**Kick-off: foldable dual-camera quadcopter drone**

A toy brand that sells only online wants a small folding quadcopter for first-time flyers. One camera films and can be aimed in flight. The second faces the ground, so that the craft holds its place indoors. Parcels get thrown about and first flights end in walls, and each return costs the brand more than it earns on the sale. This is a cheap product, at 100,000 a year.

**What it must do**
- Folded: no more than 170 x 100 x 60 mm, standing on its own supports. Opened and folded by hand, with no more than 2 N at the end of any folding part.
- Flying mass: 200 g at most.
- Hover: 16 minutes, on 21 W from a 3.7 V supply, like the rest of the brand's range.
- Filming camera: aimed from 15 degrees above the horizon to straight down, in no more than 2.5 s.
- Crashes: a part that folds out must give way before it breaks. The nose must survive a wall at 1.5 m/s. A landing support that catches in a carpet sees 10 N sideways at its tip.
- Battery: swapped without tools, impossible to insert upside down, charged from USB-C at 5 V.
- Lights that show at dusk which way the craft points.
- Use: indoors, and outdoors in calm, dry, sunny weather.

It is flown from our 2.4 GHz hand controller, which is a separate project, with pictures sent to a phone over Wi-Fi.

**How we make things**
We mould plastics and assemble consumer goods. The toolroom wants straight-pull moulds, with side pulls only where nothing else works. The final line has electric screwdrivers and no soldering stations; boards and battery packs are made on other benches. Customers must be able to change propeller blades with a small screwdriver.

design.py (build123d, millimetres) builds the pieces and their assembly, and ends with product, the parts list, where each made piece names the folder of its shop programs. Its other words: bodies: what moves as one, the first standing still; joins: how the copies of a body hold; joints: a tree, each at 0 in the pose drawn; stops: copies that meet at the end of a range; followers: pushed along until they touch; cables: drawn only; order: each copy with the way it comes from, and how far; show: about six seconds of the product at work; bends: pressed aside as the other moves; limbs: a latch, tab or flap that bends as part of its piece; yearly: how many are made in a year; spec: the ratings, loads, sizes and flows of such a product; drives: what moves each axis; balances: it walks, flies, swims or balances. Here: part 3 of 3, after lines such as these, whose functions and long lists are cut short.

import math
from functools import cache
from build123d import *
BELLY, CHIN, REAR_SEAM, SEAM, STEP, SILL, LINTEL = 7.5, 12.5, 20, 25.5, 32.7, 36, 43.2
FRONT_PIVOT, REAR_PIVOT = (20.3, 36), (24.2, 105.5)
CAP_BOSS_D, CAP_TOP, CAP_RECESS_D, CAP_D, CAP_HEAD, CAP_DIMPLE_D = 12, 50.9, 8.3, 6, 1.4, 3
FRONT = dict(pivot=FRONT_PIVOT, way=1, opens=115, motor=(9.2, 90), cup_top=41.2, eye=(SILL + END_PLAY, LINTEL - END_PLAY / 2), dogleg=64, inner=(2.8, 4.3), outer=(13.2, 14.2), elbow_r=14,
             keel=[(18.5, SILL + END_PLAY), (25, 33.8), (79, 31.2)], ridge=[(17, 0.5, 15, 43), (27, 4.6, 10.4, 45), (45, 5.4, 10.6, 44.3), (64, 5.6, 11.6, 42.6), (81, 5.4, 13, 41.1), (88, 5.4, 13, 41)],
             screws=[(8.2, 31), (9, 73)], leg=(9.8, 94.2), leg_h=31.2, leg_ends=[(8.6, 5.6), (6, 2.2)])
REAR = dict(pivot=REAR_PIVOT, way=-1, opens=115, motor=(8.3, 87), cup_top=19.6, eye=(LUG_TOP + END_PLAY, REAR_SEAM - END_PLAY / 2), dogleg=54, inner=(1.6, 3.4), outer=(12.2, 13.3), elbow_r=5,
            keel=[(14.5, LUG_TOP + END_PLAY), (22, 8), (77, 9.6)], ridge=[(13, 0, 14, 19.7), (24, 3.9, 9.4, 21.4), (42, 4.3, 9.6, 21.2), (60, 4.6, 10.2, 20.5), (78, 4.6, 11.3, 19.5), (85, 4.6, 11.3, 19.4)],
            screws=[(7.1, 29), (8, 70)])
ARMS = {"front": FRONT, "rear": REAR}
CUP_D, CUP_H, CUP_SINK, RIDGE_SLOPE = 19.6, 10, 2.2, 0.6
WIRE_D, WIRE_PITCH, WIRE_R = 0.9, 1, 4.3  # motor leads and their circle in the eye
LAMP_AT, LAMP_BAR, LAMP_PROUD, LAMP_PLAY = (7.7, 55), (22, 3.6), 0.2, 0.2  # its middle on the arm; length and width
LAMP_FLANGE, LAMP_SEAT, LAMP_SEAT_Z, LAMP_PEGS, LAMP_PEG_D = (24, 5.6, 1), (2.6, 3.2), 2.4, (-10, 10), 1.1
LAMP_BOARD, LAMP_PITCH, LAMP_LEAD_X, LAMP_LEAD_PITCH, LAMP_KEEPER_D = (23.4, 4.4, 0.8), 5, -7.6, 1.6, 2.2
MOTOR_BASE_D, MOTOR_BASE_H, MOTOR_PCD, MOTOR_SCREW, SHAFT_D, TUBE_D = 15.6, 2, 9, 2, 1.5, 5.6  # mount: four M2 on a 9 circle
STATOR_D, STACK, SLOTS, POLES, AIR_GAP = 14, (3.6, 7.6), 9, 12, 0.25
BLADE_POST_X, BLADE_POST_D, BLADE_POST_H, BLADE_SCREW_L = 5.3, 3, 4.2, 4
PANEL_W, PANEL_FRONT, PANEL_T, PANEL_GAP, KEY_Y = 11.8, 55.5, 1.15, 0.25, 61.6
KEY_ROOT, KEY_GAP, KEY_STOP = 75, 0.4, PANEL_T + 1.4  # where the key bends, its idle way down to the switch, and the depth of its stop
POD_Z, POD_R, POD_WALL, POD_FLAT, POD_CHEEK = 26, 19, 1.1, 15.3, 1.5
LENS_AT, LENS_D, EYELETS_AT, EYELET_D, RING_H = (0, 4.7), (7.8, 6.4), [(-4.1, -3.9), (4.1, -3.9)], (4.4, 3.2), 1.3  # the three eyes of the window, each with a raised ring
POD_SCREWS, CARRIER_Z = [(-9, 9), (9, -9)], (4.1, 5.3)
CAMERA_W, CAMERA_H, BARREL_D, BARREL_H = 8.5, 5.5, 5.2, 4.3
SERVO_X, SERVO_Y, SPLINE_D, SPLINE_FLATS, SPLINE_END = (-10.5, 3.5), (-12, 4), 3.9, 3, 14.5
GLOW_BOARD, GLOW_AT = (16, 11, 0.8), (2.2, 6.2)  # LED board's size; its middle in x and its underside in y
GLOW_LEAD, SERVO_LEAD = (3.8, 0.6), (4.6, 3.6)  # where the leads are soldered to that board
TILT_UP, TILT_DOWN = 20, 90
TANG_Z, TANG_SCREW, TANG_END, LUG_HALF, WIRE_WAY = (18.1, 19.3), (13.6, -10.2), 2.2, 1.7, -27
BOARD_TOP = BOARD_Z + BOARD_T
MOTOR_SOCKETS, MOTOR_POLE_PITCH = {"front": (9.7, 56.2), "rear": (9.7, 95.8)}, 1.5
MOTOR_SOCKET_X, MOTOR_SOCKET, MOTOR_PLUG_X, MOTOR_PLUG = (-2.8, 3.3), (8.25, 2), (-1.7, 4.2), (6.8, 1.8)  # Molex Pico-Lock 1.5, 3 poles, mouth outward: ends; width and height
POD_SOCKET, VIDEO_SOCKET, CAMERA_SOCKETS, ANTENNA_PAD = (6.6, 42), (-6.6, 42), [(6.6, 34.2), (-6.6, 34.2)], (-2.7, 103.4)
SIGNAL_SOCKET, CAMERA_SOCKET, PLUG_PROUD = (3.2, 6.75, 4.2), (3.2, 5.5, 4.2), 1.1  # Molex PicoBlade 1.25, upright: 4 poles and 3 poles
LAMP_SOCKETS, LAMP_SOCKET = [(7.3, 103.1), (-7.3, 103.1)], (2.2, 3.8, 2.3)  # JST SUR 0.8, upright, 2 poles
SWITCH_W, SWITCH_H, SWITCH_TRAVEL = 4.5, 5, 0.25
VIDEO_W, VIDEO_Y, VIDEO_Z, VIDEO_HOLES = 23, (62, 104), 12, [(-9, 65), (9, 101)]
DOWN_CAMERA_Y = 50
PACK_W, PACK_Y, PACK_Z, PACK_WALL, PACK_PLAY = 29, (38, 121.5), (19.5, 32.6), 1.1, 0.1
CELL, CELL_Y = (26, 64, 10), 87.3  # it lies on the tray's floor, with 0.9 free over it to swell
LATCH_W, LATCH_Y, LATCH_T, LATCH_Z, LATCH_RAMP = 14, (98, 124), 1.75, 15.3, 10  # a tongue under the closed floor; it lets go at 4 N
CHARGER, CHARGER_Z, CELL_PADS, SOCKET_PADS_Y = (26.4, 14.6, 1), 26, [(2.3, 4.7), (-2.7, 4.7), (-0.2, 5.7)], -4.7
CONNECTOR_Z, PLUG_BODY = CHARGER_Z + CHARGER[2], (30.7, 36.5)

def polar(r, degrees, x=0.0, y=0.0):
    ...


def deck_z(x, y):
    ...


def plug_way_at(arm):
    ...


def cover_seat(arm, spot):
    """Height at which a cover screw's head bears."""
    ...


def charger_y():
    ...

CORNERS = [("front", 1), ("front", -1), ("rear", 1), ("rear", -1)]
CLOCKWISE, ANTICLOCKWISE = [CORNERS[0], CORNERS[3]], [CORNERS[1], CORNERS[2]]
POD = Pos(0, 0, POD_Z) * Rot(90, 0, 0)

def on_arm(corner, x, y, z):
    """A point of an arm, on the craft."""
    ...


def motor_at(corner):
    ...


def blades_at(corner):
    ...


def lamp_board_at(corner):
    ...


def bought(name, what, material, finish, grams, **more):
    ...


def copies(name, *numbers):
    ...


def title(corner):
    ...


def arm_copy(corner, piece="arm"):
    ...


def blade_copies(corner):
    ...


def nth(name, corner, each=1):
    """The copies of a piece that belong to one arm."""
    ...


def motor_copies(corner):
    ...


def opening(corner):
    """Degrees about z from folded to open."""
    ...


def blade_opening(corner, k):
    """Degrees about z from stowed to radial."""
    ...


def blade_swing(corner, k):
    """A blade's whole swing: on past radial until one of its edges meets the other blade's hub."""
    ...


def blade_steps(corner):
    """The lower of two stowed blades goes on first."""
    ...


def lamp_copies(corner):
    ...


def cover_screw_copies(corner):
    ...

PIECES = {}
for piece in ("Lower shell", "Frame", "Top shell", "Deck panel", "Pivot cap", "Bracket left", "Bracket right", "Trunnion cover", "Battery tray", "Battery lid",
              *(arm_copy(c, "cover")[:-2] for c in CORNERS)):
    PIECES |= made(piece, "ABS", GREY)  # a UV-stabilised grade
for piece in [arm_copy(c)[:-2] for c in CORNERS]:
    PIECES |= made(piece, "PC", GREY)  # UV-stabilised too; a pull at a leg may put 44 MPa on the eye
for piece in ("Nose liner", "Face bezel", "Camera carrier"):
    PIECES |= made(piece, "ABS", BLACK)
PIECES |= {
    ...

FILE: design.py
    **bought("Camera socket", "keyed board socket, 3 poles, 1.25 pitch, 1 A", "PA9T", "white plastic", 0.08), **bought("Camera plug", "keyed crimp plug, 3 poles, 1.25 pitch, 1 A", "PA66", "white plastic", 0.06),
    **bought("Signal socket", "keyed board socket, 4 poles, 1.25 pitch, 1 A", "PA9T", "white plastic", 0.1), **bought("Signal plug", "keyed crimp plug, 4 poles, 1.25 pitch, 1 A", "PA66", "white plastic", 0.08),
    **bought("Lamp socket", "JST BM02B-SURS-TF keyed board socket, 2 poles, 0.8 pitch, 0.5 A", "PA9T", "white plastic", 0.03),
    **bought("Lamp plug", "JST 02SUR-32S keyed plug, 2 poles, 0.5 A with 32 AWG", "PA66", "white plastic", 0.02),
    **bought("Battery plug", "battery plug, 2 poles, 15 A, 30 A peak, right-angle, for a board, gold-plated 2 mm pins", "nylon and brass", "white plastic", 0.9),
    **bought("Battery socket", "battery socket, 2 poles, 15 A, 30 A peak, for a board", "nylon and brass", "white plastic", 0.4),
    **bought("Cell", "lithium polymer pouch cell 102664, 3.7 V, 1800 mAh, 15 C, with 10k thermistor", "foil pouch, lithium polymer", "silver foil", 34),
    **bought("USB socket", "USB-C receptacle, 6 poles, SMD, 5 V 3 A", "stainless steel and LCP", "steel", 0.5),
    **bought("Blade screw", "wafer-head screw M2 x 4, cross recess, with locking patch", "steel", "blackened steel", 0.15, threads=[{"male": True, "d": MOTOR_SCREW, "pitch": 0.4, "from": [0, 0, 0], "to": [0, 0, -BLADE_SCREW_L]}]),
    "Motor screw": {"bought": "ISO7045 M2x4"},  # bought with a locking patch
    "Servo screw": {"bought": "ISO7045 M1.6x5"},
    "Board screw": {"bought": "TAPPING 1.4x4"}, "Cover screw": {"bought": "TAPPING 1.4x5"}, "Leg screw": {"bought": "TAPPING 1.4x5"}, "Bracket screw": {"bought": "TAPPING 1.4x5"},
    "Liner screw": {"bought": "TAPPING 1.4x6", "finish": "blackened steel"}, "Pod screw": {"bought": "TAPPING 1.4x6", "finish": "blackened steel"},
    "Shell screw": {"bought": "TAPPING 1.7x6"}, "Front pivot screw": {"bought": "TAPPING 1.7x8"}, "Rear pivot screw": {"bought": "TAPPING 1.7x16"},
}

UP, DOWN, FORE, AFT = [0, 0, 1], [0, 0, -1], [0, -1, 0], [0, 1, 0]
BODIES = {"body": [], "pod": ["Pod front-1", "Pod back-1", "Pod screw-1", "Pod screw-2", "Face bezel-1", "Window-1", "Camera carrier-1", "Front camera-1", "Servo case-1", "Glow board-1"]}
JOINTS = [{"name": "pod tilt", "type": "hinge", "on": "body", "moves": "pod", "at": [0, 0, POD_Z], "axis": [1, 0, 0], "range": [-TILT_UP, TILT_DOWN]}]
DRIVES = [{"joint": "pod tilt", "by": ["Servo output-1", "Servo case-1"], "rated": 0.01, "peak": 0.03, "speed": 60}]  # the controller's speed and limits; the servo itself is faster
BODIES["switch button"] = ["Switch button-1"]
JOINTS.append({"name": "switch", "type": "slide", "on": "body", "moves": "switch button", "at": [0, KEY_Y, BOARD_TOP + 2], "axis": DOWN, "range": [0, SWITCH_TRAVEL]})
POWER_KEY = {"name": "power key", "of": "Deck panel-1", "box": [[-PANEL_W, PANEL_FRONT - 1, BOARD_TOP], [PANEL_W, KEY_ROOT - 0.1, CAP_TOP + 1]],
             "at": [0, KEY_ROOT, deck_z(0, KEY_ROOT) - PANEL_T / 2], "axis": [1, 0, 0], "range": [0, round(math.degrees((KEY_GAP + SWITCH_TRAVEL) / (KEY_ROOT - KEY_Y)), 1)]}
BODIES["battery"] = ["Battery tray-1", "Battery lid-1", "Cell-1", "Pack board-1", "Battery socket-1", "USB socket-1"]
BATTERY_LATCH = {"name": "battery latch", "of": "Battery tray-1", "box": [[-LATCH_W / 2 - 0.5, LATCH_Y[0] + 0.1, LATCH_Z - 2], [LATCH_W / 2 + 0.5, LATCH_Y[1] + 0.5, LATCH_Z + LATCH_T + 1]],
                 "at": [0, LATCH_Y[0], LATCH_Z + LATCH_T / 2], "axis": [1, 0, 0], "range": [0, 5]}
JOINTS.append({"name": "battery", "type": "slide", "on": "body", "moves": "battery", "at": [0, CELL_Y, sum(PACK_Z) / 2], "axis": AFT, "range": [0, PACK_Y[1] - PACK_Y[0]], "comes_out": True,
               "holds_by": [BATTERY_LATCH["name"], "Lower shell-1"], "after": {BATTERY_LATCH["name"]: BATTERY_LATCH["range"][1]}})
STOPS, BENDS, ARM_STEPS = [{"joint": "battery", "at": 0, "between": ["Battery socket-1", "Battery plug-1"]}], [], []
for c in CORNERS:
    name, (fixed, turning), spring = title(c), motor_copies(c), nth("Detent spring", c)[0]
    opened = {f"{title(other)} fold": opening(other) for other in CORNERS if other == c or other == ("front", c[1])}
    BODIES[f"{name} arm"] = [arm_copy(c), arm_copy(c, "cover"), *fixed, *nth("Motor screw", c, 4), *cover_screw_copies(c), *lamp_copies(c)]
    BODIES[f"{name} rotor"] = turning + nth("Blade screw", c, 2)
    JOINTS.append({"name": f"{name} fold", "type": "hinge", "on": "body", "moves": f"{name} arm", "at": on_arm(c, 0, 0, sum(ARMS[c[0]]["eye"]) / 2), "axis": UP, "range": sorted([0, opening(c)]),
                   "holds_by": [spring, arm_copy(c)], "after": {joint: angle for joint, angle in opened.items() if joint != f"{name} fold"}})
    JOINTS.append({"name": f"{name} rotor", "type": "hinge", "on": f"{name} arm", "moves": f"{name} rotor", "at": motor_at(c).position, "axis": UP, "after": opened})
    for k, (blade, place) in enumerate(zip(blade_copies(c), blades_at(c))):
        BODIES[f"{name} blade {k + 1}"] = [blade]
        JOINTS.append({"name": f"{name} blade {k + 1}", "type": "hinge", "on": f"{name} rotor", "moves": f"{name} blade {k + 1}", "at": place.position, "axis": UP,
                       "range": sorted([0, blade_swing(c, k)]), "holds_by": "load", "after": opened})  # free on its post, and flung out by the spin
    DRIVES.append({"joint": f"{name} rotor", "by": [fixed[1], turning[1]], "rated": 0.005, "peak": 0.0075, "speed": 60000})  # 2.7 mN m an ampere above the idle 0.25 A; 10,000 rpm
    shells = ["Top shell-1", "Frame-1"] if c[0] == "front" else ["Lower shell-1"] * 2
    STOPS += [{"joint": f"{name} fold", "at": at, "between": [arm_copy(c), shell]} for at, shell in zip((0, opening(c)), shells)]
    BENDS.append([spring, arm_copy(c)])
    underside, lamp = arm_copy(c, "cover"), []
    if lamp_copies(c):  # the lamp's lead is laid beside the motor's
        lamp = [{"group": f"{name} cover", "steps": [{"put": [underside]}, *({"put": [piece], "from": UP, "travel": 8} for piece in lamp_copies(c))]}]
        underside = f"@{name} cover"
    ARM_STEPS.append({"group": f"{name} arm", "steps": [
        {"put": [arm_copy(c)]}, {"put": fixed + turning, "from": UP, "travel": 15}, {"put": nth("Motor screw", c, 4), "from": DOWN, "travel": 15},
        *lamp, {"put": [underside], "from": DOWN, "travel": 15}, {"put": cover_screw_copies(c), "from": DOWN, "travel": 12},
        *(blade_steps(c) if c[0] == "rear" else [])]})  # the front arms will cover the rear blades

BOARD_PARTS = ["Power switch-1", *copies("Motor socket", 1, 2, 3, 4), *copies("Signal socket", 1, 2), *copies("Camera socket", 1, 2), *copies("Lamp socket", 1, 2)]
JOINS = [
    ["Deck panel-1", "Top shell-1", "glue"], ["Light guide-1", "Deck panel-1", "glue"], *([cap, "Top shell-1", "press"] for cap in copies("Pivot cap", 1, 2)),
    ["Trunnion cover-1", "Bracket left-1", "press"], ["Trunnion cover-2", "Bracket right-1", "press"],
    ["Face bezel-1", "Pod front-1", "glue"], ["Front camera-1", "Camera carrier-1", "glue"], ["Glow board-1", "Camera carrier-1", "glue"],
    ["Downward camera-1", "Lower shell-1", "glue"],
    *([part, "Main board-1", "solder"] for part in [*BOARD_PARTS, "Battery plug-1"]),
    *([f"{kind} plug-{n}", f"{kind} socket-{n}", "press"] for kind, count in (("Motor", 4), ("Signal", 2), ("Camera", 2), ("Lamp", 2)) for n in range(1, count + 1)),
    ["Battery socket-1", "Pack board-1", "solder"], ["USB socket-1", "Pack board-1", "solder"], ["Pack board-1", "Battery tray-1", "glue"],
    ["Cell-1", "Battery tray-1", "glue"],  # double-sided tape
    ["Battery lid-1", "Battery tray-1", "weld"],  # ultrasonic; drawn as welded, with the energy director melted flat
]

ORDER = [
    {"put": ["Lower shell-1"]},
    {"put": ["Downward camera-1", "Video board-1", *copies("Detent spring", 3, 4)], "from": UP, "travel": 25},
    {"put": copies("Board screw", 5, 6), "from": UP, "travel": 25},
    *ARM_STEPS[2:], *({"put": [f"@{title(c)} arm"], "from": UP, "travel": 25} for c in CORNERS[2:]),
    {"put": ["Frame-1"], "from": UP, "travel": 25},  # the rear arms' plugs and the video board's two come up through its plate
    {"put": [*copies("Shell screw", 1, 2), *copies("Rear pivot screw", 1, 2)], "from": DOWN, "travel": 35},

    {"group": "nose", "steps": [
        {"put": ["Pod front-1"]}, {"put": ["Face bezel-1"], "from": FORE, "travel": 8}, {"put": ["Window-1"], "from": AFT, "travel": 20},
        {"group": "carrier", "steps": [{"put": ["Camera carrier-1"]}, {"put": ["Front camera-1"], "from": FORE, "travel": 10},
                                       {"put": ["Servo case-1", "Servo output-1"], "from": AFT, "travel": 10}, {"put": ["Glow board-1"], "from": AFT, "travel": 10}]},
        {"put": ["@carrier"], "from": AFT, "travel": 25}, {"put": ["Pod back-1"], "from": AFT, "travel": 20}, {"put": copies("Pod screw", 1, 2), "from": AFT, "travel": 28},
        {"put": ["Bracket left-1"], "from": [1, 0, 0], "travel": 15}, {"put": ["Bracket right-1"], "from": [-1, 0, 0], "travel": 15},
        {"put": ["Servo screw-1"], "from": [-1, 0, 0], "travel": 15}, {"put": ["Nose liner-1"], "from": AFT, "travel": 20},
        {"put": ["Bracket screw-1", "Trunnion cover-1"], "from": [1, 0, 0], "travel": 12}, {"put": ["Bracket screw-2", "Trunnion cover-2"], "from": [-1, 0, 0], "travel": 12}]},
    {"put": ["@nose"], "from": FORE, "travel": 30}, {"put": copies("Liner screw", 1, 2), "from": FORE, "travel": 35},
    {"put": copies("Detent spring", 1, 2), "from": UP, "travel": 15},
    *ARM_STEPS[:2], *({"put": [f"@{title(c)} arm"], "from": UP, "travel": 50} for c in CORNERS[:2]),
    {"group": "board", "steps": [{"put": ["Main board-1"]}, {"put": [*BOARD_PARTS, "Switch button-1"], "from": UP, "travel": 8}, {"put": ["Battery plug-1"], "from": DOWN, "travel": 8}]},
    {"put": ["@board"], "from": UP, "travel": 25},
    {"put": [*copies("Board screw", 1, 2, 3, 4), *copies("Signal plug", 1, 2), *copies("Camera plug", 1, 2), *copies("Lamp plug", 1, 2)], "from": UP, "travel": 20},
    *({"put": copies("Motor plug", *numbers), "path": [[side * 5.5, 0, 0], [0, 0, 20]]} for side, numbers in ((1, (1, 3)), (-1, (2, 4)))),
    {"group": "deck", "steps": [{"put": ["Top shell-1"]}, {"group": "panel", "steps": [{"put": ["Deck panel-1"]}, {"put": ["Light guide-1"], "from": DOWN, "travel": 10}]},
                                {"put": ["@panel"], "from": UP, "travel": 12}]},
    {"put": ["@deck"], "from": UP, "travel": 20},
    {"put": copies("Front pivot screw", 1, 2), "from": UP, "travel": 18}, {"put": copies("Pivot cap", 1, 2), "from": UP, "travel": 8},
    {"put": copies("Shell screw", 3, 4), "from": DOWN, "travel": 40},
    *blade_steps(CORNERS[0]), *blade_steps(CORNERS[1]),
    {"group": "battery", "steps": [
        {"put": ["Battery tray-1"]}, {"group": "pack board", "steps": [{"put": ["Pack board-1"]}, {"put": ["Battery socket-1", "USB socket-1"], "from": UP, "travel": 8}]},
        {"put": ["@pack board"], "from": UP, "travel": 10}, {"put": ["Cell-1"], "from": UP, "travel": 15},  # its leads are then soldered flat on the board's pads, from above
        {"put": ["Battery lid-1"], "from": UP, "travel": 8}]},
    {"put": ["@battery"], "from": AFT, "travel": 100},
]


def lead(d, finish, start, end, *runs):
    """A cable through runs of (body, points); it leaves along start and arrives along end."""
    spots = [(body, Vector(p)) for body, points in runs for p in points]
    legs = [(b[1] - a[1]) for a, b in zip(spots, spots[1:])]
    ways = [Vector(start), *(a.normalized() * b.length + b.normalized() * a.length for a, b in zip(legs, legs[1:])), Vector(end)]
    return {"d": d, "finish": finish, "through": [[body, [round(v, 2) for v in p], [round(v, 3) for v in way.normalized()]] for (body, p), way in zip(spots, ways)]}


def loom(d, colours, start, end, *runs):
    """Single cores side by side along one way."""
    stations, r = lead(d, "", start, end, *runs)["through"], d / 2 / math.sin(math.pi / len(colours)) + 0.02
    across_way, cores = Vector(1, 2, 3), [[] for _ in colours]
    for body, spot, way in stations:
        across_way = (across_way - Vector(way) * across_way.dot(Vector(way))).normalized()
        for k, core in enumerate(cores):
            u, v = polar(r, 360 * k / len(colours))
            core.append([body, [round(c, 2) for c in Vector(spot) + across_way * u + Vector(way).cross(across_way) * v], way])
    return [{"d": d, "finish": f"{colour} pvc", "through": core} for colour, core in zip(colours, cores)]


def motor_lead(corner, k):
    """One phase: down from the stator, along the channel, round the hub, up out of the eye and over to its plug."""
    arm, side, step = ARMS[corner[0]], corner[1], k - 1
    (x, y), seat, top, apart = arm["motor"], arm["cup_top"] - CUP_SINK, arm["eye"][1], step * WIRE_PITCH
    path = [(x - apart, y - 6.2, seat + STACK[0] - 0.7), (x - apart, y - 6.3, seat - 1.2), (x - apart + 0.3, y - 9.6, seat - 4.5 + apart / 3)]
    for sx, sy in reversed(arm["screws"]):
        path += [(sx + 2.6, sy + along, cover_seat(arm, (sx, sy)) + 3 + apart) for along in (2, -2)]
    if arm is REAR:  # beside the lamp's board
        path.insert(-2, (LAMP_AT[0] + 3, LAMP_AT[1] + LAMP_PEGS[0], 13.2 + apart))
    height, leaves = top - 3.7 + apart, plug_way_at(arm) + step * 14
    path += [(*polar(13.5, arm["dogleg"] - 10), height), (*polar(6.4, arm["dogleg"] - 39), height), (*polar(WIRE_R, arm["dogleg"] - 85), height)]
    path += [(*polar(WIRE_R, 312 + step * 3), height + 0.1), (*polar(WIRE_R + 0.05, leaves + 27), top - 2.3 + apart * 0.6), (*polar(WIRE_R + (0.6 if arm is FRONT else 0.3), leaves + 6), top + 0.6 + apart / 2)]
    px, py = MOTOR_SOCKETS[corner[0]]
    px, py, pz = px + MOTOR_PLUG_X[1], py + step * MOTOR_POLE_PITCH, BOARD_TOP + MOTOR_SOCKET[1] - MOTOR_PLUG[1] / 2
    if arm is FRONT:
        over = [(14.7, 46, 45.8 + apart), (px + 4.3, py - 3, pz + 3.6), (px + 2.7, py - 0.7, pz + 0.7), (px, py, pz)]
    else:
        over = [(16.6, py + 5.4, 29.2), (px + 3.7, py + 0.5, pz - 3.7), (px + 2.6, py + 0.1, pz - 1.1), (px, py, pz)]
    return lead(WIRE_D, ("red pvc", "black pvc", "yellow pvc")[k], DOWN, [-side, 0, 0], (f"{title(corner)} arm", [on_arm(corner, *p) for p in path]), ("body", [(side * p[0], *p[1:]) for p in over]))


def lamp_lead(corner, k):
    """One core: up from the lamp's board, along the channel's inner side, round the hub under the motor's leads, and up their shaft to its plug."""
    side, dogleg, top = corner[1], REAR["dogleg"], REAR["eye"][1]
    start = (lamp_board_at(corner) * Pos(LAMP_LEAD_X, (0.5 - k) * LAMP_LEAD_PITCH)).position
    out = side * start.X - REAR_PIVOT[0] - LAMP_AT[0]
    x, y, apart = LAMP_AT[0] + out, LAMP_AT[1] + LAMP_LEAD_X, math.copysign(0.25, out)
    path = [(x - 1.2, y - 0.1, 15.4 + 2 * apart), (5.3, y - 3, 16.2 + apart), (4.8, y - 9, 15.6 + apart), (4.5, 29, 14.2 + apart), (7.4, 18, 13.3 + apart)]
    path += [(*polar(r, angle), 13.4 + apart) for r, angle in ((13.4, dogleg - 10), (6.4, dogleg - 39), (WIRE_R, dogleg - 85), (WIRE_R, 290))]
    path += [(*polar(WIRE_R, 250), 14 + apart), (*polar(WIRE_R, 218 + 14 * apart), 16.6), (*polar(WIRE_R + 0.3, 210 + 14 * apart), top + 0.6), (*polar(WIRE_R + 0.3, 218 + 14 * apart), top + 2.6)]
    (px, py), pz = LAMP_SOCKETS[0], BOARD_TOP + LAMP_SOCKET[2] + PLUG_PROUD
    over = [(x + apart, y + apart, z) for x, y, z in ((17.5, 100.6, 27.4), (16.9, 94.4, 28.8), (17, 92.9, STEP + 0.6), (15.6, 93.8, 40), (px + 1.4, py - 3.6, pz + 2.3))]
    over.append((px + math.copysign(0.4, out), py, pz))
    return lead(0.4, ("red pvc", "black pvc")[k], UP, DOWN, (f"{title(corner)} arm", [start, *(on_arm(corner, *p) for p in path)]), ("body", [(side * p[0], *p[1:]) for p in over]))


def down_bracket(offset):
    """The way from the hollow journal down the left bracket and into the body."""
    def spot(x, along):
        y, z = polar(along, WIRE_WAY, *polar(offset, WIRE_WAY + 90))
        return x, y, POD_Z + z
    return [spot(13.5, 0), spot(17.1, 1.9), spot(18.3, 5.5), spot(18.2, 10), (17, 14, POD_Z - 5.5 + offset)]


def on_glow_board(x, y):
    return GLOW_AT[0] + x, GLOW_AT[1], CARRIER_Z[0] - GLOW_BOARD[1] / 2 - y


def in_pod(*points):
    return [tuple((POD * Pos(*p)).position) for p in points]


# Electrics
# VBAT, 3.7 V from the cell through the pack board (20 A fuse, protection that lets go above 27 A, 0.4 A USB-C charger), 5.8 A in hover and 13 A at most,
#   18 A for an instant: the battery plug is soldered into the main board's planes.
# Each motor, 3 A at most: its own speed controller on the main board (EFM8 chip, three half bridges of MOSFETs that are rated at a 3 V gate or less), by three 24 AWG leads
#   and a latching plug, which passes the windows in the cup, the eye and the frame. It is commutated by its back-EMF and has no brake or encoder.
# 3.0 V from the main board's regulator, 0.1 A: flight controller, watchdog, commutation chips, inertial chip, barometer, radio and deck lamp, all on the board. Asleep they take 0.2 mA.
# VAUX, VBAT through a switch on the main board, 0.65 A, in two branches with a 1 A fuse each:
#   the pod, by a four-core lead (supply, return, colour, servo pulse) to the glow board, and from there by the servo's three-core lead;
#   the video board, by a four-core lead (supply, return, serial both ways). It feeds the downward camera and, through two sockets on the main board's tongue, the front camera.
# Arm lamps, VBAT through a 0.25 A fuse on the main board, 2 x 36 mA: a two-core lead and a plug for each lamp's board; a MOSFET in their return switches them with the deck lamp.
# Stop: on the power key or the radio's stop command the controller ends its throttle pulses, and the commutation chips open all their switches.
#   The key carries only that signal. If the control loop's pulses to the watchdog stop for 0.2 s, it holds the commutation chips in reset,
#   and resistors at the gates keep the MOSFETs off.
PLUG_TOP, VIDEO_LEAD_Z, FOUR_CORES, CAMERA_CORES = BOARD_TOP + SIGNAL_SOCKET[2] + PLUG_PROUD, VIDEO_Z + 2, ("red", "black", "yellow", "blue"), ("black", "grey", "white")
CABLES = [
    *(motor_lead(c, k) for c in CORNERS for k in range(3)),
    *(lead(d, finish, FORE, FORE, ("battery", [(x, CELL_Y - CELL[1] / 2, CONNECTOR_Z + d / 2), (x, charger_y() + y, CONNECTOR_Z + d / 2)]))
      for (x, y), d, finish in zip(CELL_PADS, (1.5, 1.5, 0.6), ("red silicone", "black silicone", "white pvc"))),  # plus, minus and thermistor
    *loom(0.5, FOUR_CORES, DOWN, DOWN, ("pod", in_pod(on_glow_board(*GLOW_LEAD), (6.6, 3.2, -1.6), (10, 0.6, -0.3))),
         ("body", [*down_bracket(0.5), (12.2, 20.5, 23.2), (5, 24.3, 28), (3, 25.5, 37), (3.2, 31, 44.5), (4.8, 38.8, 46.6), (*POD_SOCKET, PLUG_TOP)])),
    *loom(0.35, CAMERA_CORES, [1, 0, 0], DOWN, ("pod", in_pod((CAMERA_W / 2, 0.8 + LENS_AT[1], 9.3), (7.6, 3.6, 7.6), (8.4, 1, 3.6), (10.6, -0.5, 0.7))),
         ("body", [*down_bracket(-0.7), (12.4, 22, 21), (7.6, 26.6, 26), (7, 27, 38), (6.8, 30.7, 45.6), (*CAMERA_SOCKETS[0], PLUG_TOP)])),
    *loom(0.35, CAMERA_CORES, FORE, DOWN, ("body", [(-4.4, VIDEO_Y[0], VIDEO_LEAD_Z), (-7, 54, VIDEO_LEAD_Z), (-7.4, 36, 15.5), (-7.2, 27.5, 24), (-7, 27, 38), (-6.8, 30.7, 45.6), (*CAMERA_SOCKETS[1], PLUG_TOP)])),
    *loom(0.5, ("brown", "red", "orange"), [1, 0, 0], UP, ("pod", in_pod((SERVO_X[1], -3, -2.5), (6.6, -1, -3.6), (6.9, 2.6, -4.7), on_glow_board(*SERVO_LEAD)))),
    *loom(0.6, FOUR_CORES, FORE, DOWN, ("body", [(4.4, VIDEO_Y[0], VIDEO_LEAD_Z), (7.2, 54, VIDEO_LEAD_Z), (7, 43, VIDEO_LEAD_Z), (1, 31, 18), (-2.8, 26, 27), (-3, 25.5, 37), (-3.2, 31, 44.5), (-4.8, 38.8, 46.6), (*VIDEO_SOCKET, PLUG_TOP)])),
    lead(0.3, "amber polyimide", AFT, AFT, ("body", [(0, DOWN_CAMERA_Y + CAMERA_W / 2, VIDEO_LEAD_Z + 2), (0, VIDEO_Y[0], VIDEO_LEAD_Z)])),
    *(lamp_lead(c, k) for c in CORNERS[2:] for k in range(2)),
    lead(0.7, "white pvc", UP, FORE, ("body", [(*ANTENNA_PAD, BOARD_TOP), (-3.2, 100, 41.3), (-6.5, 88, 43), (-7, 74, 44)])),  # radio aerial, with a free end
    lead(0.8, "grey pvc", [1, 0, 0], FORE, ("body", [(8, 92, VIDEO_LEAD_Z + 0.5), (10.3, 91, 14.6), (11.3, 88.6, 14.9), (11.3, 74, 15.8), (11, 56, 16)])),  # Wi-Fi aerial, with a free end
]


def spin(turns):
    return {f"{title(c)} rotor": 360 * turns * (-1 if c in CLOCKWISE else 1) for c in CORNERS}


product = {
    "name": "CZ25 folding dual-camera quadcopter",
    "yearly": 100000,
    "pieces": PIECES,
    "bodies": BODIES,
    "joins": JOINS,
    "joints": JOINTS,
    "stops": STOPS,
    "bends": BENDS,
    "limbs": [POWER_KEY, BATTERY_LATCH],
    "followers": [{"joint": "switch", "between": ["Switch button-1", POWER_KEY["name"]], "toward": -1}],
    "drives": DRIVES,
    "balances": True,  # it flies; opened out on the ground, it rests 2 degrees nose up on the nose feet and the rear motors' feet
    "cables": CABLES,
    "order": ORDER,
    "show": [
        {"move": {f"{title(c)} fold": opening(c) for c in CORNERS[:2]}, "seconds": 1.2},
        {"move": {f"{title(c)} fold": opening(c) for c in CORNERS[2:]}, "seconds": 1.2},
        {"move": {"power key": POWER_KEY["range"][1]}, "seconds": 0.2},
        {"light": True, "move": {"power key": 0}, "seconds": 0.2},
        {"move": {**spin(1), **{f"{title(c)} blade {k + 1}": blade_opening(c, k) for c in CORNERS for k in (0, 1)}}, "seconds": 1},
        {"move": {**spin(6), "pod tilt": TILT_DOWN}, "seconds": 1.6, "steady": True},
        {"move": {**spin(11), "pod tilt": -TILT_UP}, "seconds": 1.6, "steady": True},
    ],
    "spec": {"size": [90, 153, 54], "grams": 184, "volts": 3.7, "watts": 21, "run_hours": 0.27},
}
